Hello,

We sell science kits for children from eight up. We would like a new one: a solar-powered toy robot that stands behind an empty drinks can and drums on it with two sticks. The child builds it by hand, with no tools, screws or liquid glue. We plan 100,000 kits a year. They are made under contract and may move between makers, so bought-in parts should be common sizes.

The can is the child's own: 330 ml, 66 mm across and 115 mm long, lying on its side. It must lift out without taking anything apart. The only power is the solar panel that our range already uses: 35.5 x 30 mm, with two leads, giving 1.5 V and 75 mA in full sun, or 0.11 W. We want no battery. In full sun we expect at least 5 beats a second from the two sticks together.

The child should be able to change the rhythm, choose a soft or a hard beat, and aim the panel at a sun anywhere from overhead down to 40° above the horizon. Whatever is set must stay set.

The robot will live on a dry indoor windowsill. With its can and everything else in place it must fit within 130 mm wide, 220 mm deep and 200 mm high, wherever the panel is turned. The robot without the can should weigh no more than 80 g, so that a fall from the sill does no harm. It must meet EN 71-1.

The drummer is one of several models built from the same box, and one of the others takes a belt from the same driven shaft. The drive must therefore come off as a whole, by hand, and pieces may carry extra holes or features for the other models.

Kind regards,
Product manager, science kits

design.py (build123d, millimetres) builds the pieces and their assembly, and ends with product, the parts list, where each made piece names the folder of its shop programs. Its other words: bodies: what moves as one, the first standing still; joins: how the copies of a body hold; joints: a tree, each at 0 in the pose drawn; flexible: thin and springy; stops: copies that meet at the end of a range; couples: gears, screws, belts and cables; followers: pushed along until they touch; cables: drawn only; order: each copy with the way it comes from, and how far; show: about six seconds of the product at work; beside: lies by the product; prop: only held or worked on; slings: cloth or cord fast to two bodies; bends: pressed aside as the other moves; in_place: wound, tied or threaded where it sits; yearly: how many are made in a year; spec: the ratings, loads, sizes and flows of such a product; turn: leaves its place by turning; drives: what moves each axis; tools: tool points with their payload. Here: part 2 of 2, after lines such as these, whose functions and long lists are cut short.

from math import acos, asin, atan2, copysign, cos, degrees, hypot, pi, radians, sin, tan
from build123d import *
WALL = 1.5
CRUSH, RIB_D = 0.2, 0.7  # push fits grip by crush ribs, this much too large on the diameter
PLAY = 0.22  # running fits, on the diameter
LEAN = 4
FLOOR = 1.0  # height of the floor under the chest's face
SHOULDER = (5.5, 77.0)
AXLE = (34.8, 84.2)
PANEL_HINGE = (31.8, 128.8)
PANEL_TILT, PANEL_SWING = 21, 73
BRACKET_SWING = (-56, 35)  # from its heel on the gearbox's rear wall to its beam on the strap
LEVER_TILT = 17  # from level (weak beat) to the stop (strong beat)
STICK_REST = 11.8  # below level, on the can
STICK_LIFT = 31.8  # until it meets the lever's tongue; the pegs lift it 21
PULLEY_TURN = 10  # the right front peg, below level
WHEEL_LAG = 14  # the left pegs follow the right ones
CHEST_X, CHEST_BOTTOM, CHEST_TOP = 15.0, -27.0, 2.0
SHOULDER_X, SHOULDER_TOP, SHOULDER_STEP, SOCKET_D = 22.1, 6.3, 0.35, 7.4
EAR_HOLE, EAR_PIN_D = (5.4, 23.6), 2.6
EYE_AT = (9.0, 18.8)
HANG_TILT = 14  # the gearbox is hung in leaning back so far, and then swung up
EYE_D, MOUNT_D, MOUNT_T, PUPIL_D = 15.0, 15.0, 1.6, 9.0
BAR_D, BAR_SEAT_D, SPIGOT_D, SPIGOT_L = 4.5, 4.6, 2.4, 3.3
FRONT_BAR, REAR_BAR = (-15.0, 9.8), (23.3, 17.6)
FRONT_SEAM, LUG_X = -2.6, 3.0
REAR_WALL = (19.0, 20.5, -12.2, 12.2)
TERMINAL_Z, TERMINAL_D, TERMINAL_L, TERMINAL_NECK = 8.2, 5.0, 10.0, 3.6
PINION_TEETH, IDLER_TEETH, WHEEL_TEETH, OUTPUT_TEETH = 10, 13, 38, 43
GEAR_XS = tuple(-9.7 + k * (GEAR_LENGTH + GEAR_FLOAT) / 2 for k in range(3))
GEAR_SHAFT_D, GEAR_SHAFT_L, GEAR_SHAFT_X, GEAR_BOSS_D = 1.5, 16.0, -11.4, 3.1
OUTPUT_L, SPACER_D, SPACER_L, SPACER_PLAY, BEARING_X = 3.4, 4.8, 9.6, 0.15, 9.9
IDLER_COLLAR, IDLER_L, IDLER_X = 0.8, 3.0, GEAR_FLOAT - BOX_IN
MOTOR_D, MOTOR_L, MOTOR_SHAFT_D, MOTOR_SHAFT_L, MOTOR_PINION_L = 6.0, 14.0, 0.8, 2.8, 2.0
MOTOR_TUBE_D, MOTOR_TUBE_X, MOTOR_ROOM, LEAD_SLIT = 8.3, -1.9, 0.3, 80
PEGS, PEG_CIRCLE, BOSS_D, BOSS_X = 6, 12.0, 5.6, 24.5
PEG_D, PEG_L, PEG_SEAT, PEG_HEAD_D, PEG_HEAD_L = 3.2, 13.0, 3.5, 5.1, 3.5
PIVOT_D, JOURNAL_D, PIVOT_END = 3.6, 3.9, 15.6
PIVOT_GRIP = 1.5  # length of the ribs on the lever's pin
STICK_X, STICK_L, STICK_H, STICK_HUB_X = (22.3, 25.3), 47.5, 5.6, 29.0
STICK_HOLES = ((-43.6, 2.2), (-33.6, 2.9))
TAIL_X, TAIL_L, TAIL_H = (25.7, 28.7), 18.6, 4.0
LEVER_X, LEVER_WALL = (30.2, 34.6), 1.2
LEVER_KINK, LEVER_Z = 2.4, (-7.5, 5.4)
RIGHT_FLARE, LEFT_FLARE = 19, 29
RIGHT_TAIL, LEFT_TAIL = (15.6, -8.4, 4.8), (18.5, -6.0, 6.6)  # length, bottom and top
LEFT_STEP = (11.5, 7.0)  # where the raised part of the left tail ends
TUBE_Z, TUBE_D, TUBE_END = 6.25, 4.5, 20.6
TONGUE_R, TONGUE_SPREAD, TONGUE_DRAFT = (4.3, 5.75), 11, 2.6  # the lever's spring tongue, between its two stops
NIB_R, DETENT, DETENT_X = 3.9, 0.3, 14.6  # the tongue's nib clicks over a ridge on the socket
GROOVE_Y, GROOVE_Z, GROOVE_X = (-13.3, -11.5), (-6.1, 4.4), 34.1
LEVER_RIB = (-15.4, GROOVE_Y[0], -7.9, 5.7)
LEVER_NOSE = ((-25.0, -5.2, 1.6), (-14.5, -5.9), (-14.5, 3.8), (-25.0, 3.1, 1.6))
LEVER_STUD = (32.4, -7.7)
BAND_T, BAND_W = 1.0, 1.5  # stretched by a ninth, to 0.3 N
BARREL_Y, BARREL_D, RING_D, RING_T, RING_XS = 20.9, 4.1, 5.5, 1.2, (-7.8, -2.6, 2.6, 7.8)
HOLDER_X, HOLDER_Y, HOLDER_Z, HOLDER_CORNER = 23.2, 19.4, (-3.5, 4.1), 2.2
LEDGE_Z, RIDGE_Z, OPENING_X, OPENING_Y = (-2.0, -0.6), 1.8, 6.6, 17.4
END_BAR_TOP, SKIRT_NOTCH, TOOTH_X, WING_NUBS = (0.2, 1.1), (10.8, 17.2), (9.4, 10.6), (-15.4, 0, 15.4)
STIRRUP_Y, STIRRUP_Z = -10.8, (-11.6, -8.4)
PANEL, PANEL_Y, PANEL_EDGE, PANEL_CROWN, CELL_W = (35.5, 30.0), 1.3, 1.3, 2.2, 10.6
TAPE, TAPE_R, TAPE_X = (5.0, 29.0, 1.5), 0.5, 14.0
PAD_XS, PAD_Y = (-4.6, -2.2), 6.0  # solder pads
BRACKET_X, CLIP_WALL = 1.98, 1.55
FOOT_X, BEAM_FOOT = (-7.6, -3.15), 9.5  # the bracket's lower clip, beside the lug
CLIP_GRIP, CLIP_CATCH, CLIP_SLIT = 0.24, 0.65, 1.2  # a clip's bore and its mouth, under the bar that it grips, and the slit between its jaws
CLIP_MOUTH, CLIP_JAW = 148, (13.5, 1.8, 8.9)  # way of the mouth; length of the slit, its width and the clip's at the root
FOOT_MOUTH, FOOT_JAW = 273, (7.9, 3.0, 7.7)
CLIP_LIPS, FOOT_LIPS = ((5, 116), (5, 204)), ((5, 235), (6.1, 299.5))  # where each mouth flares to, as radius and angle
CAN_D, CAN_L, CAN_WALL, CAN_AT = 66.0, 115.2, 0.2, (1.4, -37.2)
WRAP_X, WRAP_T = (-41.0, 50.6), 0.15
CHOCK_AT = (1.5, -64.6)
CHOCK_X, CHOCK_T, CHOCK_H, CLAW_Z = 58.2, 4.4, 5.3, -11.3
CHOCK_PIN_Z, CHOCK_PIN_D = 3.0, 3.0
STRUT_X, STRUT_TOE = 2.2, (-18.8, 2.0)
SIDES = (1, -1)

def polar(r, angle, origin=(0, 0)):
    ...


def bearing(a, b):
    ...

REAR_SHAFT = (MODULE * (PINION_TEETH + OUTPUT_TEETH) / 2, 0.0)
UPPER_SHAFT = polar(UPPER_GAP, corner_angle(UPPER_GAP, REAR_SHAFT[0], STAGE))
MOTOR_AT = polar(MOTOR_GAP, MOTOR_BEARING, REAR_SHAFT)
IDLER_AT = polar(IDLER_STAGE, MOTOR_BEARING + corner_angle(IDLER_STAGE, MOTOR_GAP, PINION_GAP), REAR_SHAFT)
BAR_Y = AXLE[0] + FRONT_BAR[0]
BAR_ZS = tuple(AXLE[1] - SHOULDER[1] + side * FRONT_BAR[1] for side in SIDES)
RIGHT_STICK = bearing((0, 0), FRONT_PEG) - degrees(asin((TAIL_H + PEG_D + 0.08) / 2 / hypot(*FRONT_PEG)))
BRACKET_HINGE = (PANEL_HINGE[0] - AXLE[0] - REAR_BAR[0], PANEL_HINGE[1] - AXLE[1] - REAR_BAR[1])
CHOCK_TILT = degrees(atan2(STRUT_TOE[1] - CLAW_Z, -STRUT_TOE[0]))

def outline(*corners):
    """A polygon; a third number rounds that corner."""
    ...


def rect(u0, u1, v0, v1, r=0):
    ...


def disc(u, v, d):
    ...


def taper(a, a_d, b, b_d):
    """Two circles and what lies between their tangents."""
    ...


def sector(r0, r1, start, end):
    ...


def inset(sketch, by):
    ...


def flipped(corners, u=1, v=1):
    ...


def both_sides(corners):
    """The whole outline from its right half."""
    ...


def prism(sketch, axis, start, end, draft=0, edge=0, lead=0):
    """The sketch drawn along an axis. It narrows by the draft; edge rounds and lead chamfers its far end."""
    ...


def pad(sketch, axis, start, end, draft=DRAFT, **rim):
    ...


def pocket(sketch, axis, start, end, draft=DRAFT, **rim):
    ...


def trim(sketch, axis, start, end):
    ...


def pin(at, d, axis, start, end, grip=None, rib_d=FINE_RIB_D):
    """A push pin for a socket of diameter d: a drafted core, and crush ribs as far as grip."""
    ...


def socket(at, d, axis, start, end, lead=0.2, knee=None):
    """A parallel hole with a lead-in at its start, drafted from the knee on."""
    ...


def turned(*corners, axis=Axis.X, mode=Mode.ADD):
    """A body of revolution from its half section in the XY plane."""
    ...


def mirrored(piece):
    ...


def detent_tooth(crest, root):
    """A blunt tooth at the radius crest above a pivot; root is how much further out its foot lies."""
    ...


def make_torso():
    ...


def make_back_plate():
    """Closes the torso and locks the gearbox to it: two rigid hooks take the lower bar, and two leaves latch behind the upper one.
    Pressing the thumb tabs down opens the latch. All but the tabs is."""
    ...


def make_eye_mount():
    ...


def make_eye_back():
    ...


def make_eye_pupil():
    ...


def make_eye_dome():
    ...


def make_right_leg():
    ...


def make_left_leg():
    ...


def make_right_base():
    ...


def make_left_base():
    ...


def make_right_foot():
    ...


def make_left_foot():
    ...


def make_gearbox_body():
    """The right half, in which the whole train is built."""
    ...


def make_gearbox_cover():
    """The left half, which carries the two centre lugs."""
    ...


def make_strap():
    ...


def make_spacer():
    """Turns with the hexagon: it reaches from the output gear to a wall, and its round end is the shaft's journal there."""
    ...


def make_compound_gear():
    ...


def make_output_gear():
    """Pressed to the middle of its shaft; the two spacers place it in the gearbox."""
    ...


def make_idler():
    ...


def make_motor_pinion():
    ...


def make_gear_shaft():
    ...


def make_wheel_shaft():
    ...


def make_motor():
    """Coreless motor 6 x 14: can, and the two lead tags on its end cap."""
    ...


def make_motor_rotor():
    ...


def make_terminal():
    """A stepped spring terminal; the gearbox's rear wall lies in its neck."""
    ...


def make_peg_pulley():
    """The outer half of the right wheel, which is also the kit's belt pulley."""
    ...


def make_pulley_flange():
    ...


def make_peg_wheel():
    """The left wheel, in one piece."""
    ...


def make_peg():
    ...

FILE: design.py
# ---- Sticks, band levers and band

def make_right_stick():
    (x0, x1), half = STICK_X, STICK_H / 2
    with BuildPart() as stick:
        pad(outline((0, -half), (0, half), (-STICK_L, half, 0.9), (-STICK_L, -half, 0.9)), "x", x0, x1, edge=0.4)
        pocket(rect(1 - STICK_L, -SOCKET_D / 2 - 0.4, 1 - half, half - 1), "x", x0, x1 - 1.2)
        for y, d in STICK_HOLES:
            pad(disc(y, 0, d + 1.9), "x", x1 - 1, x0 + 0.3, 0)
            pocket(disc(y, 0, d), "x", x0, x1, 0)
        pad(disc(0, 0, SOCKET_D), "x", x0, STICK_HUB_X)
        pad(outline((-3, -0.6), (-3, 0.6), (-8, 0.6), (-8, -0.6)), "x", x1 - 0.5, STICK_HUB_X - 1, 0.6)
        # the tail that the pegs press down
        pad(outline((0, -TAIL_H / 2), (TAIL_L - 2, -TAIL_H / 2), (TAIL_L, 0.4), (TAIL_L, TAIL_H / 2, 0.3), (0, TAIL_H / 2)), "x", *TAIL_X, 0)
        pocket(disc(TAIL_L - 5, 0, 2.2), "x", *TAIL_X, 0)
        pocket(disc(0, 0, JOURNAL_D + PLAY), "x", STICK_HUB_X, x0)
        pocket(disc(0, 0, JOURNAL_D + PLAY + 0.4), "x", STICK_HUB_X, STICK_HUB_X - 0.2, 45)
    return stick.part


def make_left_stick():
    return mirrored(make_right_stick())


def lever_plan(x, flare):
    """All that lies inside the line x, which flares outward behind the pivot to clear the pegs' heads."""
    rate = tan(radians(flare))
    return outline((0, -40), (x, -40), (x, LEVER_KINK), (x + 30 * rate, LEVER_KINK + 30), (0, LEVER_KINK + 30))


def band_lever(flare, end, bottom, top):
    """What both levers share: a shell open toward the stick, the band's groove, the cross tube and the pivot."""
    (x0, x1), (z0, z1), far = LEVER_X, LEVER_Z, LEVER_X[1] + 9
    pad(outline((GROOVE_Y[1], z0), (LEVER_KINK, z0), (end, bottom, 0.6), (end, top, 0.6), (LEVER_KINK, z1), (GROOVE_Y[1], z1)), "x", x0, far, 0.6)
    trim(lever_plan(x1, flare), "z", -20, 20)
    pad(rect(GROOVE_Y[0] - 0.5, GROOVE_Y[1] + 0.5, *GROOVE_Z), "x", x0, GROOVE_X, 0.6, lead=0.5)
    pad(rect(*LEVER_RIB, 0.8), "x", x0, x1, edge=0.4)
    w, front, step = LEVER_WALL, LEVER_RIB[0] + LEVER_WALL, GROOVE_Y[1] + LEVER_WALL
    room = outline((front, GROOVE_Z[0] + w), (step, GROOVE_Z[0] + w), (step, z0 + w), (LEVER_KINK, z0 + w), (end - w, bottom + w),
                   (end - w, top - w), (LEVER_KINK, z1 - w), (step, z1 - w), (step, GROOVE_Z[1] - w), (front, GROOVE_Z[1] - w))
    add(prism(room, "x", x0, far, 0.6) & prism(lever_plan(x1 - 1.6, flare), "z", -20, 20), mode=Mode.SUBTRACT)
    pocket(lever_plan(x0, flare), "z", -20, 20, 0)
    for z in (-5.6, 1.8):
        add(prism(rect(LEVER_KINK + 0.5, LEVER_KINK + 2.7, z, z + 2), "x", x0, far) - prism(lever_plan(x1 - 0.4, flare), "z", -20, 20), mode=Mode.SUBTRACT)
    pad(disc(0, TUBE_Z, TUBE_D), "x", x0, x1, edge=0.4)
    pad(disc(0, TUBE_Z, TUBE_D), "x", x0, TUBE_END, 0.6, edge=0.3)
    pad(sector(*TONGUE_R, 90 - TONGUE_SPREAD - TONGUE_DRAFT, 90 + TONGUE_SPREAD + TONGUE_DRAFT), "x", x1 - 1, CHEST_X - 2, 0.6)
    pad(detent_tooth(NIB_R, 0.7), "x", x1 - 1, CHEST_X - 2, 0)
    pocket(disc(0, TUBE_Z, 1.8), "x", CHEST_X - 3, TUBE_END + 3, 0.6)
    pad(rect(-1.7, 1.7, 0, TUBE_Z), "x", x1 - 1, STICK_HUB_X + 0.4)
    pad(disc(0, 0, JOURNAL_D + 1.3), "x", x1 - 1, STICK_HUB_X + 0.2)
    # journal for the stick, then a solid pin that bottoms and leaves the stick free; short ribs keep it in until the band draws it inward
    pad(disc(0, 0, JOURNAL_D), "x", STICK_HUB_X + 0.2, SHOULDER_X)
    pin((0, 0), PIVOT_D, "x", SHOULDER_X, PIVOT_END, grip=SHOULDER_X - PIVOT_GRIP, rib_d=RIB_D)


def make_right_lever():
    x0, x1 = LEVER_X
    with BuildPart() as lever:
        band_lever(RIGHT_FLARE, *RIGHT_TAIL)
        nose = outline(*LEVER_NOSE)
        pad(nose, "x", x0, x1 - 0.1, edge=0.8)
        pocket(inset(nose, LEVER_WALL) & rect(-30, LEVER_RIB[0] - 0.2, -10, 10), "x", x0, x1 - WALL)
    return lever.part


def make_left_lever():
    with BuildPart() as lever:
        band_lever(LEFT_FLARE, *LEFT_TAIL)
        step = outline((LEVER_KINK, LEVER_Z[1] - 0.6), (LEFT_STEP[0], LEVER_Z[1]), LEFT_STEP, (LEVER_KINK, LEFT_STEP[1] - 0.6))
        add(prism(step, "x", LEVER_X[0], LEVER_X[1] + 9, 0.6) & prism(lever_plan(LEVER_X[1], LEFT_FLARE) - lever_plan(LEVER_X[0], LEFT_FLARE), "z", -20, 20))
        for start, end in ((4.8, 9.8), (-6.9, -11.2)):
            pad(disc(*LEVER_STUD, 3.0), "z", start, end, 0, lead=0.5)
        pad(rect(-4.8, -3.2, 4.8, 7.4), "x", LEVER_X[0], LEVER_X[0] + 2.4, 0)
        mirror(about=Plane.YZ, mode=Mode.REPLACE)
    return lever.part


def make_band():
    """Stretched round both grooves; its upper strand bends over the lifted right stick."""
    z0, z1 = GROOVE_Z
    lift = radians(LEVER_TILT - RIGHT_STICK)
    crest = STICK_H / 2 / cos(lift) - GROOVE_Y[0] * tan(lift) - 0.25
    ends = [(LEVER_X[0], z1), (GROOVE_X - 0.5, z1), (GROOVE_X, z1 - 0.5), (GROOVE_X, z0 + 0.5), (GROOVE_X - 0.5, z0)]
    inside = outline((STICK_X[0], crest), (STICK_X[1], crest), *ends, *flipped(ends[::-1], u=-1))
    with BuildPart() as band:
        pad(Face(inside.wire().offset_2d(BAND_T)), "y", GROOVE_Y[0] + 0.15, GROOVE_Y[0] + 0.15 + BAND_W, 0)
        pocket(inside, "y", GROOVE_Y[0], GROOVE_Y[1], 0)
    return band.part


# ---- Panel, holder and bracket

def make_holder():
    (z0, z1), (ledge0, ledge1) = HOLDER_Z, LEDGE_Z
    with BuildPart() as holder:
        # a bevelled tray with two raised wings
        pad(outline(*both_sides([(20.0, z0), (HOLDER_X, RIDGE_Z - 0.4), (HOLDER_X, RIDGE_Z + 0.4), (22.0, z1)])), "y", -HOLDER_Y, HOLDER_Y, 0)
        trim(outline(*both_sides([(14.7, z0), (OPENING_Y, ledge0), (HOLDER_Y - 0.3, ledge0), (HOLDER_Y, 0), (14.7, z1)])), "x", -HOLDER_X, HOLDER_X)
        for u in SIDES:
            for v in SIDES:
                corner = outline(*flipped([(HOLDER_X - HOLDER_CORNER - 1, HOLDER_Y + 1.5), (HOLDER_X + 1, HOLDER_Y - 1.5 * HOLDER_CORNER - 1.5), (HOLDER_X + 1, HOLDER_Y + 1.5)], u, v))
                pocket(corner, "z", z0, z1, 0)
        pocket(outline(*both_sides([(19.2, ledge1), (20.6, z1 + 0.1)])), "y", -OPENING_Y, OPENING_Y, 0)
        pocket(rect(-18.8, 18.8, -OPENING_Y, OPENING_Y), "z", z0, ledge0, 0)
        pocket(rect(-OPENING_X, OPENING_X, -OPENING_Y, OPENING_Y), "z", ledge0, ledge1, 0)
        for side in SIDES:
            pocket(rect(side * 8.9, side * 11.0, -OPENING_Y, OPENING_Y), "z", ledge0, ledge1, 0)
            for y0, y1 in ((-OPENING_Y, -4), (4, OPENING_Y)):
                pocket(rect(side * 17.0, side * 18.8, y0, y1), "z", ledge0, ledge1, 0)
            for y0, y1 in ((-12, -3), (3.5, 13)):
                pocket(rect(side * 18, side * 25, y0, y1), "z", z0, ledge0, 0)
            for y in WING_NUBS:
                pad(rect(side * 18.9, side * 20.2, y - 0.6, y + 0.6), "z", ledge1 - 0.2, 1.2, 0, lead=0.3)
            # the end bar: lower outside the barrel, with a tooth inside and a notched skirt below at each end
            pocket(rect(-19.2, 19.2, side * (OPENING_Y - 1), side * HOLDER_Y), "z", z1, END_BAR_TOP[1], 0)
            skirt = outline(*flipped([(OPENING_Y, ledge0), (HOLDER_Y - 0.3, ledge0), (OPENING_Y + 0.8, z0), (OPENING_Y, z0)], side))
            add(prism(skirt, "x", -HOLDER_X, HOLDER_X) & prism(outline(*both_sides([(18.8, z0), (20.6, ledge0)])), "y", -HOLDER_Y, HOLDER_Y))
            for u in SIDES:
                pocket(rect(u * (RING_XS[-1] + RING_T / 2), u * 19.2, side * (OPENING_Y - 1), side * HOLDER_Y), "z", z1, END_BAR_TOP[0], 0)
                notch = outline(*flipped([(SKIRT_NOTCH[0], z0), (SKIRT_NOTCH[0] + 0.3, ledge0), (SKIRT_NOTCH[1] - 0.8, ledge0), (SKIRT_NOTCH[1], z0)], u))
                pocket(notch, "y", side * OPENING_Y, side * HOLDER_Y, 0)
                tooth = [(OPENING_Y + 0.8, ledge0), (OPENING_Y + 0.8, 0), (OPENING_Y - 0.6, 1.4, 0.3), (OPENING_Y - 1.6, ledge1), (OPENING_Y - 1.6, ledge0)]
                pad(outline(*flipped(tooth, side)), "x", u * TOOTH_X[0], u * TOOTH_X[1], 0)
            # its ribbed barrel
            pad(disc(side * BARREL_Y, 0, BARREL_D), "x", RING_XS[0], RING_XS[-1], 0)
            for x in RING_XS:
                for way in SIDES:
                    pad(disc(side * BARREL_Y, 0, RING_D), "x", x, x + way * RING_T / 2, 0, lead=0.25)
        # room for the bracket's clip round the rear barrel
        gap = RING_XS[2] - RING_T / 2
        pocket(rect(OPENING_Y - 1, BARREL_Y, z0 - 1, -0.2) - disc(BARREL_Y, 0, BARREL_D), "x", -gap, gap, 0)
        # stirrup under the front
        low, bar = STIRRUP_Z
        stirrup = outline(*both_sides([(8.7, low, 0.8), (8.85, ledge1), (OPENING_X - 0.2, ledge1), (OPENING_X - 0.35, bar)]))
        add(prism(stirrup, "y", STIRRUP_Y - 3, STIRRUP_Y + 3)
            & prism(outline((STIRRUP_Y - 1.9, ledge1), (STIRRUP_Y - 1.7, low, 1.5), (STIRRUP_Y + 1.7, low, 1.5), (STIRRUP_Y + 1.9, ledge1)), "x", -10, 10))
    return holder.part


def make_panel():
    """Three cells on a board under a crown of epoxy, with two solder pads beneath."""
    w, d = PANEL
    with BuildPart() as panel:
        pad(rect(-w / 2, w / 2, -d / 2, d / 2), "z", 0, PANEL_EDGE, 0)
        pad(rect(-w / 2, w / 2, -d / 2, d / 2), "z", PANEL_EDGE, PANEL_CROWN, 70)
        for side in SIDES:
            pocket(rect(side * CELL_W / 2 - 0.2, side * CELL_W / 2 + 0.2, -d / 2, d / 2), "z", PANEL_CROWN, PANEL_CROWN - 0.15, 0)
        for x in PAD_XS:
            pad(rect(x - 0.9, x + 0.9, PAD_Y - 2, PAD_Y + 2), "z", 0, -1.2, 0)
    return panel.part


def make_tape():
    with BuildPart() as tape:
        pad(rect(-TAPE[0] / 2, TAPE[0] / 2, -TAPE[1] / 2, TAPE[1] / 2, TAPE_R), "z", 0, TAPE[2], 0)
    return tape.part


def clip_jaws(at, d, mouth, jaw):
    """A spring clip for a bar of diameter d: two long jaws that deepen toward their root."""
    return taper(at, d + 2 * CLIP_WALL, polar(-jaw[0] - 1, mouth, at), jaw[2])


def clip_room(at, d, mouth, jaw, lips, start, end):
    """Its bore, its flared mouth and the slit between the jaws."""
    throat = [polar((d - CLIP_CATCH) / 2, mouth + side * 90, at) for side in (-1, 1)]
    flare = outline(throat[0], polar(1.05, mouth, throat[0]), polar(*lips[0], at), polar(7, mouth, at), polar(*lips[1], at), polar(1.05, mouth, throat[1]), throat[1])
    pocket(disc(*at, d - CLIP_GRIP), "x", start, end, 0)
    pocket(flare, "x", start, end, 0.6)
    pocket(taper(at, CLIP_SLIT, polar(-jaw[0], mouth, at), jaw[1]), "x", start, end, 0.6)


def bracket_beam():
    """The beam, which ends in the jaws of the upper clip."""
    root = polar(-CLIP_JAW[0] - 1, CLIP_MOUTH, BRACKET_HINGE)
    flanks = [polar(CLIP_JAW[2] / 2, CLIP_MOUTH + angle, root) for angle in (-95, 105)]
    return outline((-4.2, BEAM_FOOT), (3.0, BEAM_FOOT, 0.5), (-1.2, 14.9), *flanks, (-7.5, 12.1)) + clip_jaws(BRACKET_HINGE, BARREL_D, CLIP_MOUTH, CLIP_JAW)


def make_bracket():
    """A cranked link with a spring clip at each end; origin on the gearbox's upper rear bar.
    Seated, the jaws bear 13 MPa at most; snapping on, or off when forced past a stop, strains them 1.1 %."""
    heel = outline((2.5, 3), (3.7, 2), (4.0, -1.5), polar(7.2, -45), polar(7.2, -58), polar(3, -70))
    foot = clip_jaws((0, 0), BAR_SEAT_D, FOOT_MOUTH, FOOT_JAW) + heel
    with BuildPart() as bracket:
        pad(bracket_beam(), "x", -BRACKET_X, BRACKET_X, 0.6)
        pad(foot, "x", FOOT_X[1], FOOT_X[0])
        pad(foot & bracket_beam(), "x", FOOT_X[1], -BRACKET_X, 0)
        pocket(outline((-4.9, 12.1), (-2.4, 13.9), (-9.1, 19.3), (-10.9, 15.9)), "x", BRACKET_X, 0.6, 0)
        clip_room(BRACKET_HINGE, BARREL_D, CLIP_MOUTH, CLIP_JAW, CLIP_LIPS, BRACKET_X, -BRACKET_X)
        clip_room((0, 0), BAR_SEAT_D, FOOT_MOUTH, FOOT_JAW, FOOT_LIPS, *FOOT_X)
    return bracket.part


# ---- Chock, can and wrap

def make_chock_bar():
    """X along the bar, Y through it from its front face, Z across it."""
    x, low, mid = CHOCK_X, -CHOCK_H, CHOCK_T / 2
    half = [(45.6, low, 0.5), (46.5, CLAW_Z), (49.4, CLAW_Z), (49.4, -6.2, 2.2), (55.0, -6.2, 2.2), (55.2, CLAW_Z), (x, CLAW_Z), (x, 0, 5.5), (28, 0), (4, 5.0), (4, 6.4)]
    claws = ([(53.4, -1.0), (53.4, -5.2), (56.0, -6.6), (56.1, CLAW_Z + 1), (x - 0.95, CLAW_Z + 1), (x - 1, -4.2), (55.8, -1.9)],
             [(46.7, low + 0.1), (47.35, CLAW_Z + 1), (48.45, CLAW_Z + 1), (48.5, -6.6), (49.8, low + 0.1)])
    with BuildPart() as bar:
        for face, floor in ((0, mid - 0.6), (CHOCK_T, mid + 0.6)):
            pad(outline(*both_sides(half)), "y", mid, face, 0)
            for side in SIDES:
                for z in (-2.1, low + 1):
                    pocket(rect(side * 0.6, side * 52.4, z, z + 1.1), "y", face, floor, 0)
                pocket(outline(*flipped([(4.6, 0), (23, 0), (4.6, 3.8)], u=side)), "y", face, floor, 0)
                pocket(outline(*flipped(claws[0], u=side)), "y", face, floor, 0)
                pocket(outline(*flipped([(c[0], min(c[1], low - 0.1)) for c in claws[1]], u=side)), "y", face, floor, 0)
        # cheeks that keep the strut square, and the hole for its pin
        for side in SIDES:
            pad(rect(side * (STRUT_X + 0.05), side * 3.8, 0.2, 6.2), "y", 0, -1.3, 0)
        socket((0, CHOCK_PIN_Z), CHOCK_PIN_D, "y", 0, CHOCK_T)
    return bar.part


def make_chock_strut():
    side_view = [STRUT_TOE, (-4.6, 4.0), (-2.2, 0.6, 0.6), (0, 0.6), (0, 6.5), (3.9, 6.5), (3.6, 11.2, 3.2), (-19.2, 6.7, 0.6)]
    with BuildPart() as strut:
        for side in SIDES:
            pad(outline(*side_view), "x", 0, side * STRUT_X, 0)
            pocket(outline((-17.9, 3.1), (-4.1, 5.1), (-1.1, 5.1), (-1.1, 7.5), (2.6, 7.5), (1.4, 9.6, 1), (-18.1, 5.9)), "x", side * STRUT_X, side * 0.6, 0)
            for at in ((-15.6, 4.9), (-6.4, 6.6)):
                pad(disc(*at, 3.4), "x", 0, side * 4.2, edge=0.8)
        pad(outline((-16.5, 7.0), (-1.5, 10.0), (-1.9, 10.9), (-16.4, 8.1)), "x", -0.6, 0.6, 0)
        pin((0, CHOCK_PIN_Z), CHOCK_PIN_D, "y", 0, CHOCK_T - 0.2)
    return strut.part


def make_can():
    """An empty 330 ml can, its domed bottom toward +X."""
    r, end = CAN_D / 2, CAN_L / 2
    with BuildPart() as can:
        for skin, mode in ((0, Mode.ADD), (CAN_WALL, Mode.SUBTRACT)):
            s = skin
            turned((47.6 - s, 0), (47.6 - s, 9, 40), (53.2 - s, 22.3 + s, 1), (end - s, 22.9 + s, 0.7), (end - s, 24.9 - s, 0.9), (54.2 - s, 25.7 - s, 2), (49.6 - s, r - s, 4),
                   (-42.5, r - s, 8), (-52.6, 26.2 - s, 2), (2.8 - end - s, 26.2 - s), (2.8 - end - s, 27 - s), (s - end, 27 - s, 0.4), (s - end, 25.7 + s), (-51.6 + s, 24.8 + s), (-51.6 + s, 23.6 - s), (-53.6 + s, 23 - s), (-53.6 + s, 0), mode=mode)
        pocket(rect(-8, 8, 7, 21, 6), "x", -55, -53, 0)
        pad(rect(-6, 6, -19, 5, 5) - rect(-4, 4, -17, -9, 3), "x", -53.5, -54.2, 0)
    return can.part


def make_wrap():
    with BuildPart() as wrap:
        pad(disc(0, 0, CAN_D + 0.04 + 2 * WRAP_T), "x", *WRAP_X, 0)
        pocket(disc(0, 0, CAN_D + 0.04), "x", *WRAP_X, 0)
    return wrap.part


# ---- Places

def on_axis(at, turn=0, x=0):
    return Pos(x, *at) * Rot(turn, 0, 0)


def meshing(at, count, mate_at, mate_count, mate_turn):
    """The turn that puts a gear's gap on its mate's tooth."""
    line = bearing(mate_at, at)
    return line + 180 - 180 / count - (mate_turn - line) * mate_count / count


STANCE = Rot(-LEAN, 0, 0) * Pos(0, 0, -FLOOR)
TORSO = STANCE * Pos(0, 0, SHOULDER[1])
GEARBOX = STANCE * on_axis(AXLE)
BRACKET = GEARBOX * on_axis(REAR_BAR)
PULLEY = GEARBOX * Rot(PULLEY_TURN, 0, 0)
WHEEL = GEARBOX * Rot(PULLEY_TURN - WHEEL_LAG, 0, 0) * Rot(0, 0, 180)
LEVERS = STANCE * on_axis(SHOULDER, LEVER_TILT)
HOLDER = STANCE * on_axis(PANEL_HINGE, PANEL_TILT) * Pos(0, -BARREL_Y, 0)
SOLAR = HOLDER * Pos(0, PANEL_Y, LEDGE_Z[1] + TAPE[2])
STICKS = [STANCE * on_axis(SHOULDER, angle) for angle in (RIGHT_STICK, STICK_REST)]
EYES = [TORSO * Pos(side * EYE_AT[0], 0.05, EYE_AT[1]) for side in SIDES]
EYE_SWING = degrees(atan2(EAR_HOLE[0] - EYE_AT[0], EAR_HOLE[1] - EYE_AT[1]))
CAN = Pos(*CAN_AT, CAN_D / 2 + 0.02 + WRAP_T)
CHOCK = Pos(*CHOCK_AT, 0) * Rot(CHOCK_TILT, 0, 0) * Pos(0, 0, -CLAW_Z)
THIRD_TURN = meshing(REAR_SHAFT, PINION_TEETH, (0, 0), OUTPUT_TEETH, PULLEY_TURN)
SECOND_TURN = meshing(UPPER_SHAFT, PINION_TEETH, REAR_SHAFT, WHEEL_TEETH, THIRD_TURN)
FIRST_TURN = meshing(REAR_SHAFT, PINION_TEETH, UPPER_SHAFT, WHEEL_TEETH, SECOND_TURN)
IDLER_TURN = meshing(IDLER_AT, IDLER_TEETH, REAR_SHAFT, WHEEL_TEETH, FIRST_TURN)
MOTOR_TURN = meshing(MOTOR_AT, PINION_TEETH, IDLER_AT, IDLER_TEETH, IDLER_TURN)

if __name__ == "__main__":
    gear, gear_shaft, spacer, strap, terminal, peg, tape = make_compound_gear(), make_gear_shaft(), make_spacer(), make_strap(), make_terminal(), make_peg(), make_tape()
    eye_mount, eye_back, eye_pupil, eye_dome = make_eye_mount(), make_eye_back(), make_eye_pupil(), make_eye_dome()
    assembly = Compound(children=[
        TORSO * make_torso(),  # Torso-1
        TORSO * make_back_plate(),  # Back plate-1
        *[eye * Rot(0, side * EYE_SWING, 0) * eye_mount for eye, side in zip(EYES, SIDES)],  # Eye mount
        *[eye * Pos(0, -MOUNT_T, 0) * eye_back for eye in EYES],  # Eye back
        *[eye * Pos(0, -MOUNT_T, 0) * eye_pupil for eye in EYES],  # Eye pupil
        *[eye * Pos(0, -MOUNT_T, 0) * eye_dome for eye in EYES],  # Eye dome
        STANCE * make_right_leg(),  # Right leg-1
        STANCE * make_left_leg(),  # Left leg-1
        STANCE * make_right_base(),  # Right base-1
        STANCE * make_left_base(),  # Left base-1
        STANCE * make_right_foot(),  # Right foot-1
        STANCE * make_left_foot(),  # Left foot-1
        GEARBOX * make_gearbox_body(),  # Gearbox body-1
        GEARBOX * make_gearbox_cover(),  # Gearbox cover-1
        *[GEARBOX * Rot(0, turn, 0) * strap for turn in (0, 180)],  # Strap
        *[GEARBOX * Pos(LUG_X, REAR_WALL[0], side * TERMINAL_Z) * terminal for side in SIDES],  # Spring terminal
        GEARBOX * on_axis(MOTOR_AT, LEAD_SLIT - 90) * make_motor(),  # Motor-1
        GEARBOX * on_axis(MOTOR_AT) * make_motor_rotor(),  # Motor rotor-1
        GEARBOX * on_axis(MOTOR_AT, MOTOR_TURN, -MOTOR_L / 2 - 0.2 - MOTOR_PINION_L) * make_motor_pinion(),  # Motor pinion-1
        GEARBOX * on_axis(IDLER_AT, IDLER_TURN, IDLER_X) * make_idler(),  # Idler pinion-1
        *[GEARBOX * on_axis(at, 0, GEAR_SHAFT_X) * gear_shaft for at in (REAR_SHAFT, UPPER_SHAFT)],  # Gear shaft
        *[PULLEY * Pos(x, 0, 0) * spacer for x in (OUTPUT_L / 2, -OUTPUT_L / 2 - SPACER_L)],  # Spacer
        *[GEARBOX * on_axis(at, turn, x) * gear for at, turn, x in zip((REAR_SHAFT, UPPER_SHAFT, REAR_SHAFT), (FIRST_TURN, SECOND_TURN, THIRD_TURN), GEAR_XS)],  # Compound gear
        PULLEY * Pos(-OUTPUT_L / 2, 0, 0) * make_output_gear(),  # Output gear-1
        PULLEY * make_wheel_shaft(),  # Wheel shaft-1
        PULLEY * make_peg_pulley(),  # Peg pulley-1
        PULLEY * make_pulley_flange(),  # Pulley flange-1
        WHEEL * make_peg_wheel(),  # Peg wheel-1
        *[wheel * on_axis(polar(PEG_CIRCLE, 180 + 360 * k / PEGS), 0, BOSS_X - PEG_SEAT) * peg for wheel in (PULLEY, WHEEL) for k in range(PEGS)],  # Peg
        STICKS[0] * make_right_stick(),  # Right stick-1
        STICKS[1] * make_left_stick(),  # Left stick-1
        LEVERS * make_right_lever(),  # Right lever-1
        LEVERS * make_left_lever(),  # Left lever-1
        LEVERS * make_band(),  # Rubber band-1
        BRACKET * make_bracket(),  # Panel bracket-1
        HOLDER * make_holder(),  # Panel holder-1
        *[HOLDER * Pos(side * TAPE_X, PANEL_Y, LEDGE_Z[1]) * tape for side in SIDES],  # Tape
        SOLAR * make_panel(),  # Solar panel-1
        CHOCK * make_chock_bar(),  # Chock bar-1
        CHOCK * make_chock_strut(),  # Chock strut-1
        CAN * make_can(),  # Can-1
        CAN * make_wrap(),  # Can wrap-1
    ])

GREEN, YELLOW, ORANGE = "#2f9a41 plastic", "#f6ac22 plastic", "#ee6a1e plastic"


def moulded(name, finish, material="ABS"):
    return {"folder": name.lower().replace(" ", "_"), "material": material, "finish": finish}


def spot(frame, *point):
    return [round(v, 3) for v in (frame * Pos(*point)).position]


def way(frame, *direction):
    return [round(v, 5) for v in ((frame * Pos(*direction)).position - frame.position).normalized()]


def hinge(name, moves, frame, at=(0, 0), x=0, **more):
    return {"name": name, "type": "hinge", "on": "frame", "moves": moves, "at": spot(frame, x, *at), "axis": [1, 0, 0], **more}


def put(copies, direction=None, travel=20):
    return {"put": copies.split(", "), **({"from": direction, "travel": travel} if direction else {})}


def panel_lead(x, side, colour):
    """From a solder pad, under the holder's rear bar, along the bracket and in a slack loop to a spring terminal."""
    z, beside = side * TERMINAL_Z, FOOT_X[0] - 1.7 + 0.6 * side
    return {"d": 1.0, "finish": colour, "through": [
        ["panel", spot(SOLAR, x, PAD_Y + 2, -0.6), way(SOLAR, 0, 1, -0.3)],
        ["panel", spot(HOLDER, x - 1.5, HOLDER_Y - 1.5, -5.4), way(HOLDER, -0.2, 1, -0.4)],
        ["bracket", spot(BRACKET, beside, -6, 18), way(BRACKET, 0, 1, -0.5)],
        ["bracket", spot(BRACKET, beside, 9, 5), way(BRACKET, 0, 0.5, -1)],
        ["frame", spot(GEARBOX, beside + 1, 33.5, z - 3), way(GEARBOX, 0.5, -0.7, -0.6)],
        ["frame", spot(GEARBOX, LUG_X - 1.5, 26.5, z), way(GEARBOX, 1, -0.3, 0.5)]]}


def motor_lead(tag, side, colour):
    """From a tag of the motor, through the slit in its tube and over the idler's post, to the inner flange of a spring terminal."""
    start, slit = polar(tag, LEAD_SLIT + 90, MOTOR_AT), polar(4.6, LEAD_SLIT, polar(tag * 0.55, LEAD_SLIT + 90, MOTOR_AT))
    return {"d": 0.5, "finish": colour, "through": [
        ["frame", spot(GEARBOX, MOTOR_L / 2 + 0.3, *start), RIGHT],
        ["frame", spot(GEARBOX, 9.9, *slit), way(GEARBOX, 0, *polar(1, LEAD_SLIT))],
        ["frame", spot(GEARBOX, 8.8, IDLER_AT[0], 1.2 * side - 3.8), way(GEARBOX, -0.3, 1, 0.6 * side + 0.3)],
        ["frame", spot(GEARBOX, LUG_X + TERMINAL_D / 2, REAR_WALL[0] - 0.8, side * TERMINAL_Z), way(GEARBOX, -1, 0.2, 0.3 * side)]]}


RIGHT, LEFT, BACK, FRONT, UP, DOWN = (way(STANCE, *d) for d in ((1, 0, 0), (-1, 0, 0), (0, 1, 0), (0, -1, 0), (0, 0, 1), (0, 0, -1)))
RIGHT_PEGS, LEFT_PEGS = ([f"Peg-{first + k}" for k in range(PEGS)] for first in (1, PEGS + 1))
GEAR_RATIO = WHEEL_TEETH / PINION_TEETH
EYE, MOTOR = "googly eye 15 mm, self-adhesive", "coreless DC motor 6 x 14, 1.5 V 0.1 W, with leads"

product = {
    "name": "Solar drummer robot",
    "yearly": 100000,
    "pieces": {
        **{name: moulded(name, YELLOW) for name in ("Torso", "Back plate", "Right base", "Left base", "Gearbox body", "Gearbox cover", "Peg", "Panel bracket", "Chock bar", "Chock strut")},
        **{name: moulded(name, GREEN) for name in ("Eye mount", "Right leg", "Left leg", "Right foot", "Left foot", "Strap", "Peg pulley", "Pulley flange", "Peg wheel",
                                                   "Right stick", "Left stick", "Right lever", "Left lever", "Panel holder")},
        **{name: moulded(name, finish, "acetal (POM)") for name, finish in (("Motor pinion", "white plastic"), ("Idler pinion", YELLOW), ("Compound gear", ORANGE), ("Output gear", GREEN), ("Spacer", GREEN))},
        "Gear shaft": {"folder": "gear_shaft", "material": "steel C45", "finish": "nickel"},
        "Wheel shaft": {"folder": "wheel_shaft", "material": "steel C45", "finish": "nickel"},
        "Tape": {"folder": "tape", "material": "foam", "finish": "white foam"},
        "Motor": {"bought": MOTOR, "material": "steel", "finish": "nickel", "grams": 1.5},
        "Motor rotor": {"bought": MOTOR, "material": "steel", "finish": "steel", "grams": 0.06},  # the shaft alone; the coil weighs with the case
        "Spring terminal": {"bought": "coil spring terminal 5 x 10, nickel plated", "material": "spring steel", "finish": "nickel", "grams": 0.3},
        "Solar panel": {"bought": "solar panel 35.5 x 30, 1.5 V 75 mA, with two leads", "material": "epoxy", "finish": "#14161f plastic", "grams": 3.6},
        "Eye back": {"bought": EYE, "material": "PET", "finish": "white plastic", "grams": 0.15},
        "Eye pupil": {"bought": EYE, "material": "PET", "finish": "black plastic", "grams": 0.03},
        "Eye dome": {"bought": EYE, "material": "PET", "finish": "clear", "grams": 0.07},
        "Rubber band": {"bought": "rubber band size 17, 70 x 1.6 x 1.1", "material": "rubber NR", "finish": "#e5391f rubber", "grams": 0.23, "flexible": True},
        "Can": {"bought": "empty drinks can 330 ml, 66 x 115", "material": "aluminium", "finish": "aluminium", "grams": 13, "prop": True},
        "Can wrap": {"bought": "paper sleeve for a 330 ml can", "material": "card", "finish": "#ececf1 paint", "grams": 1.6, "prop": True},
    },
    "bodies": {
        "frame": ["Torso-1"],
        "wheels": ["Wheel shaft-1", "Output gear-1", "Spacer-1", "Spacer-2", "Peg pulley-1", "Pulley flange-1", "Peg wheel-1", *RIGHT_PEGS, *LEFT_PEGS],
        "third gear": ["Compound gear-3"], "second gear": ["Compound gear-2"], "first gear": ["Compound gear-1"],
        "idler": ["Idler pinion-1"], "rotor": ["Motor rotor-1", "Motor pinion-1"],
        "right stick": ["Right stick-1"], "left stick": ["Left stick-1"],
        "right lever": ["Right lever-1", "Rubber band-1"], "left lever": ["Left lever-1"],  # the band rides on both levers
        "bracket": ["Panel bracket-1"], "panel": ["Panel holder-1", "Tape-1", "Tape-2", "Solar panel-1"],
    },

    "joins": [
        ["Back plate-1", "Torso-1", "press"], ["Back plate-1", "Torso-1", "snap"],  # two ribbed pins place it, and four arms latch it
        *[join for k in (1, 2) for join in ([f"Eye mount-{k}", "Torso-1", "press"], [f"Eye back-{k}", f"Eye mount-{k}", "glue"],
                                            [f"Strap-{k}", "Gearbox body-1", "press"], [f"Strap-{k}", "Gearbox cover-1", "press"],
                                            [f"Tape-{k}", "Panel holder-1", "glue"], [f"Tape-{k}", "Solar panel-1", "glue"])],
        *[join for side in ("Right", "Left") for join in ([f"{side} leg-1", "Torso-1", "press"], [f"{side} leg-1", f"{side} base-1", "press"], [f"{side} foot-1", f"{side} base-1", "press"])],
        ["Gearbox cover-1", "Gearbox body-1", "press"], ["Gearbox cover-1", "Gearbox body-1", "snap"],  # four ribbed spigots place the halves, and two loops latch them
        ["Motor-1", "Gearbox body-1", "press"], ["Motor pinion-1", "Motor rotor-1", "press"],
        ["Gearbox body-1", "Back plate-1", "snap"], ["Gearbox cover-1", "Back plate-1", "snap"],
        ["Panel bracket-1", "Gearbox cover-1", "snap"], ["Panel bracket-1", "Panel holder-1", "snap"],  # both clips snap on, and then turn with friction
        *[[copy, "Wheel shaft-1", "press"] for copy in ("Output gear-1", "Peg pulley-1", "Peg wheel-1")],
        ["Pulley flange-1", "Peg pulley-1", "snap"],
        *[[peg, "Peg pulley-1", "press"] for peg in RIGHT_PEGS], *[[peg, "Peg wheel-1", "press"] for peg in LEFT_PEGS],
        ["Chock strut-1", "Chock bar-1", "press"], ["Can wrap-1", "Can-1", "glue"],
    ],
    "joints": [
        hinge("wheel shaft", "wheels", GEARBOX),
        hinge("third gear", "third gear", GEARBOX, REAR_SHAFT, GEAR_XS[2] + 2),
        hinge("second gear", "second gear", GEARBOX, UPPER_SHAFT, GEAR_XS[1] + 2),
        hinge("first gear", "first gear", GEARBOX, REAR_SHAFT, GEAR_XS[0] + 2),
        hinge("idler", "idler", GEARBOX, IDLER_AT, GEAR_XS[0]),
        hinge("rotor", "rotor", GEARBOX, MOTOR_AT),
        hinge("right stick", "right stick", STANCE, SHOULDER, STICK_X[1], range=[STICK_REST - STICK_LIFT - RIGHT_STICK, STICK_REST - RIGHT_STICK]),
        hinge("left stick", "left stick", STANCE, SHOULDER, -STICK_X[1], range=[-STICK_LIFT, 0]),
        # each lever is held against a stop by its tongue's detent; the ribs on its pin only take up play
        hinge("right beat strength", "right lever", STANCE, SHOULDER, TUBE_END, range=[-LEVER_TILT, 0], holds_by=["Right lever-1", "Torso-1"]),
        hinge("left beat strength", "left lever", STANCE, SHOULDER, -TUBE_END, range=[-LEVER_TILT, 0], holds_by=["Left lever-1", "Torso-1"]),
        hinge("bracket swing", "bracket", BRACKET, x=sum(FOOT_X) / 2, range=list(BRACKET_SWING), after={"panel tilt": -PANEL_SWING}, holds_by=["Panel bracket-1", "Gearbox cover-1"]),
        hinge("panel tilt", "panel", STANCE, PANEL_HINGE, on="bracket", range=[-PANEL_SWING, 0], holds_by=["Panel bracket-1", "Panel holder-1"]),
    ],
    "stops": [{"joint": f"{side.lower()} beat strength", "at": at, "between": [f"{side} lever-1", "Torso-1"]} for side in ("Right", "Left") for at in (-LEVER_TILT, 0)]
             + [{"joint": "bracket swing", "at": at, "between": ["Panel bracket-1", copy]} for at, copy in zip(BRACKET_SWING, ("Gearbox cover-1", "Strap-1"))]
             + [{"joint": "panel tilt", "at": at, "between": ["Panel holder-1", "Panel bracket-1"]} for at in (-PANEL_SWING, 0)],
    "couples": [
        {"follows": "third gear", "drive": "wheel shaft", "ratio": -OUTPUT_TEETH / PINION_TEETH, "between": ["Compound gear-3", "Output gear-1"]},
        {"follows": "second gear", "drive": "third gear", "ratio": -GEAR_RATIO, "between": ["Compound gear-2", "Compound gear-3"]},
        {"follows": "first gear", "drive": "second gear", "ratio": -GEAR_RATIO, "between": ["Compound gear-1", "Compound gear-2"]},
        {"follows": "idler", "drive": "first gear", "ratio": -WHEEL_TEETH / IDLER_TEETH, "between": ["Idler pinion-1", "Compound gear-1"]},
        {"follows": "rotor", "drive": "idler", "ratio": -IDLER_TEETH / PINION_TEETH, "between": ["Motor pinion-1", "Idler pinion-1"]},
    ],
    "followers": [
        {"joint": "right stick", "between": ["Right stick-1", *RIGHT_PEGS], "toward": 1},
        {"joint": "left stick", "between": ["Left stick-1", *LEFT_PEGS], "toward": 1},
    ],
    "bends": [["Rubber band-1", "Right stick-1"], ["Rubber band-1", "Left stick-1"]],
    "slings": [["Rubber band-1", "right lever", "left lever"]],
    # 0.04 mN m at 8,000 rpm and 0.1 mN m stalled on the panel's current, through 236 to 1 at 55 %.
    # The strong beat takes 2 mN m on average, and 4 just before a stick drops.
    "drives": [{"joint": "wheel shaft", "by": ["Motor-1", "Motor rotor-1"], "rated": 0.005, "peak": 0.012, "speed": 203, "brake": False}],
    "tools": [{"on": f"{side} stick-1", "at": spot(frame, sign * sum(STICK_X) / 2, -STICK_L, -STICK_H / 2), "payload_kg": 0} for side, frame, sign in zip(("Right", "Left"), STICKS, SIDES)],
    # One rail: the panel, 1.5 V and 75 mA in full sun. Plus runs by the green lead to the upper spring and by the red lead to the motor;
    # minus returns by the black lead, the lower spring and the white lead. There is no driver, switch or sensor: shade stops the toy.
    "cables": [panel_lead(PAD_XS[1], 1, "green plastic"), panel_lead(PAD_XS[0], -1, "white plastic"), motor_lead(0.7, 1, "red plastic"), motor_lead(-0.7, -1, "black plastic")],
    "order": [
        {"group": "motor", "steps": [put("Motor-1, Motor rotor-1"), put("Motor pinion-1", LEFT)]},
        {"group": "output", "steps": [put("Wheel shaft-1"), put("Output gear-1", RIGHT, 30), put("Spacer-1", RIGHT), put("Spacer-2", LEFT)]},
        {"group": "pulley", "steps": [put("Peg pulley-1"), put("Pulley flange-1", LEFT)]},
        {"group": "solar module", "steps": [put("Panel holder-1"), put("Tape-1, Tape-2", way(HOLDER, 0, 0, 1)), put("Solar panel-1", way(HOLDER, 0, 0, 1))]},
        {"group": "drive", "steps": [
            put("Gearbox body-1"), put("@motor", LEFT, 30), put("Spring terminal-1, Spring terminal-2", LEFT), put("Gear shaft-1, Gear shaft-2", LEFT, 30),
            put("@output", LEFT, 40), *[put(f"Compound gear-{k}", LEFT) for k in (3, 2, 1)], put("Idler pinion-1", LEFT),
            put("Gearbox cover-1", LEFT, 35), put("Strap-1", UP), put("Strap-2", DOWN), put("@pulley", RIGHT), put("Peg wheel-1", LEFT),
            put("Panel bracket-1", way(STANCE, 0, *polar(-1, FOOT_MOUTH))), put("@solar module", way(STANCE, 0, *polar(1, CLIP_MOUTH)))]},
        *[{"group": f"eye {k}", "steps": [put(f"Eye mount-{k}"), put(f"Eye back-{k}, Eye pupil-{k}, Eye dome-{k}", FRONT)]} for k in (1, 2)],
        {"group": "chock", "steps": [put("Chock bar-1"), put("Chock strut-1", way(CHOCK, 0, -1, 0))]},
        {"group": "can", "steps": [put("Can-1"), put("Can wrap-1", LEFT, 120)]},
        put("Torso-1"), put("Back plate-1", BACK), put("@eye 1", FRONT), put("@eye 2", FRONT),
        put("Right leg-1", RIGHT), put("Left leg-1", LEFT), put("Right base-1, Left base-1", DOWN, 30), put("Right foot-1, Left foot-1", DOWN),
        {"put": ["@drive"], "turn": {"at": spot(TORSO, 0, BAR_Y, BAR_ZS[1]), "axis": RIGHT, "angle": -HANG_TILT},
         "path": [[round(length * v, 3) for v in way(STANCE, 0, *polar(1, angle))] for length, angle in ((2.2, 80), (70, 0))]},
        put("Right stick-1", RIGHT), put("Left stick-1", LEFT), put(", ".join(RIGHT_PEGS), RIGHT), put(", ".join(LEFT_PEGS), LEFT),
        put("Right lever-1", RIGHT, 25), put("Left lever-1", LEFT, 25),
        {"put": ["Rubber band-1"], "in_place": "wound"},  # it is stretched over the levers from the front
        put("@can", [0, -1, 0], 60), put("@chock", [0, -1, 0], 30),
    ],
    "beside": ["Chock bar-1", "Chock strut-1"],
    "show": [
        {"move": {"panel tilt": -40, "bracket swing": 18}, "seconds": 0.8},
        {"move": {"wheel shaft": 360}, "seconds": 2, "steady": True},
        {"move": {"right beat strength": -LEVER_TILT, "left beat strength": -LEVER_TILT}, "seconds": 0.5},
        {"move": {"wheel shaft": 720}, "seconds": 2, "steady": True},
        {"move": {"right beat strength": 0, "left beat strength": 0, "panel tilt": 0, "bracket swing": 0}, "seconds": 0.8},
    ],
    "spec": {"grams": 66, "volts": 1.5, "watts": 0.11},
}
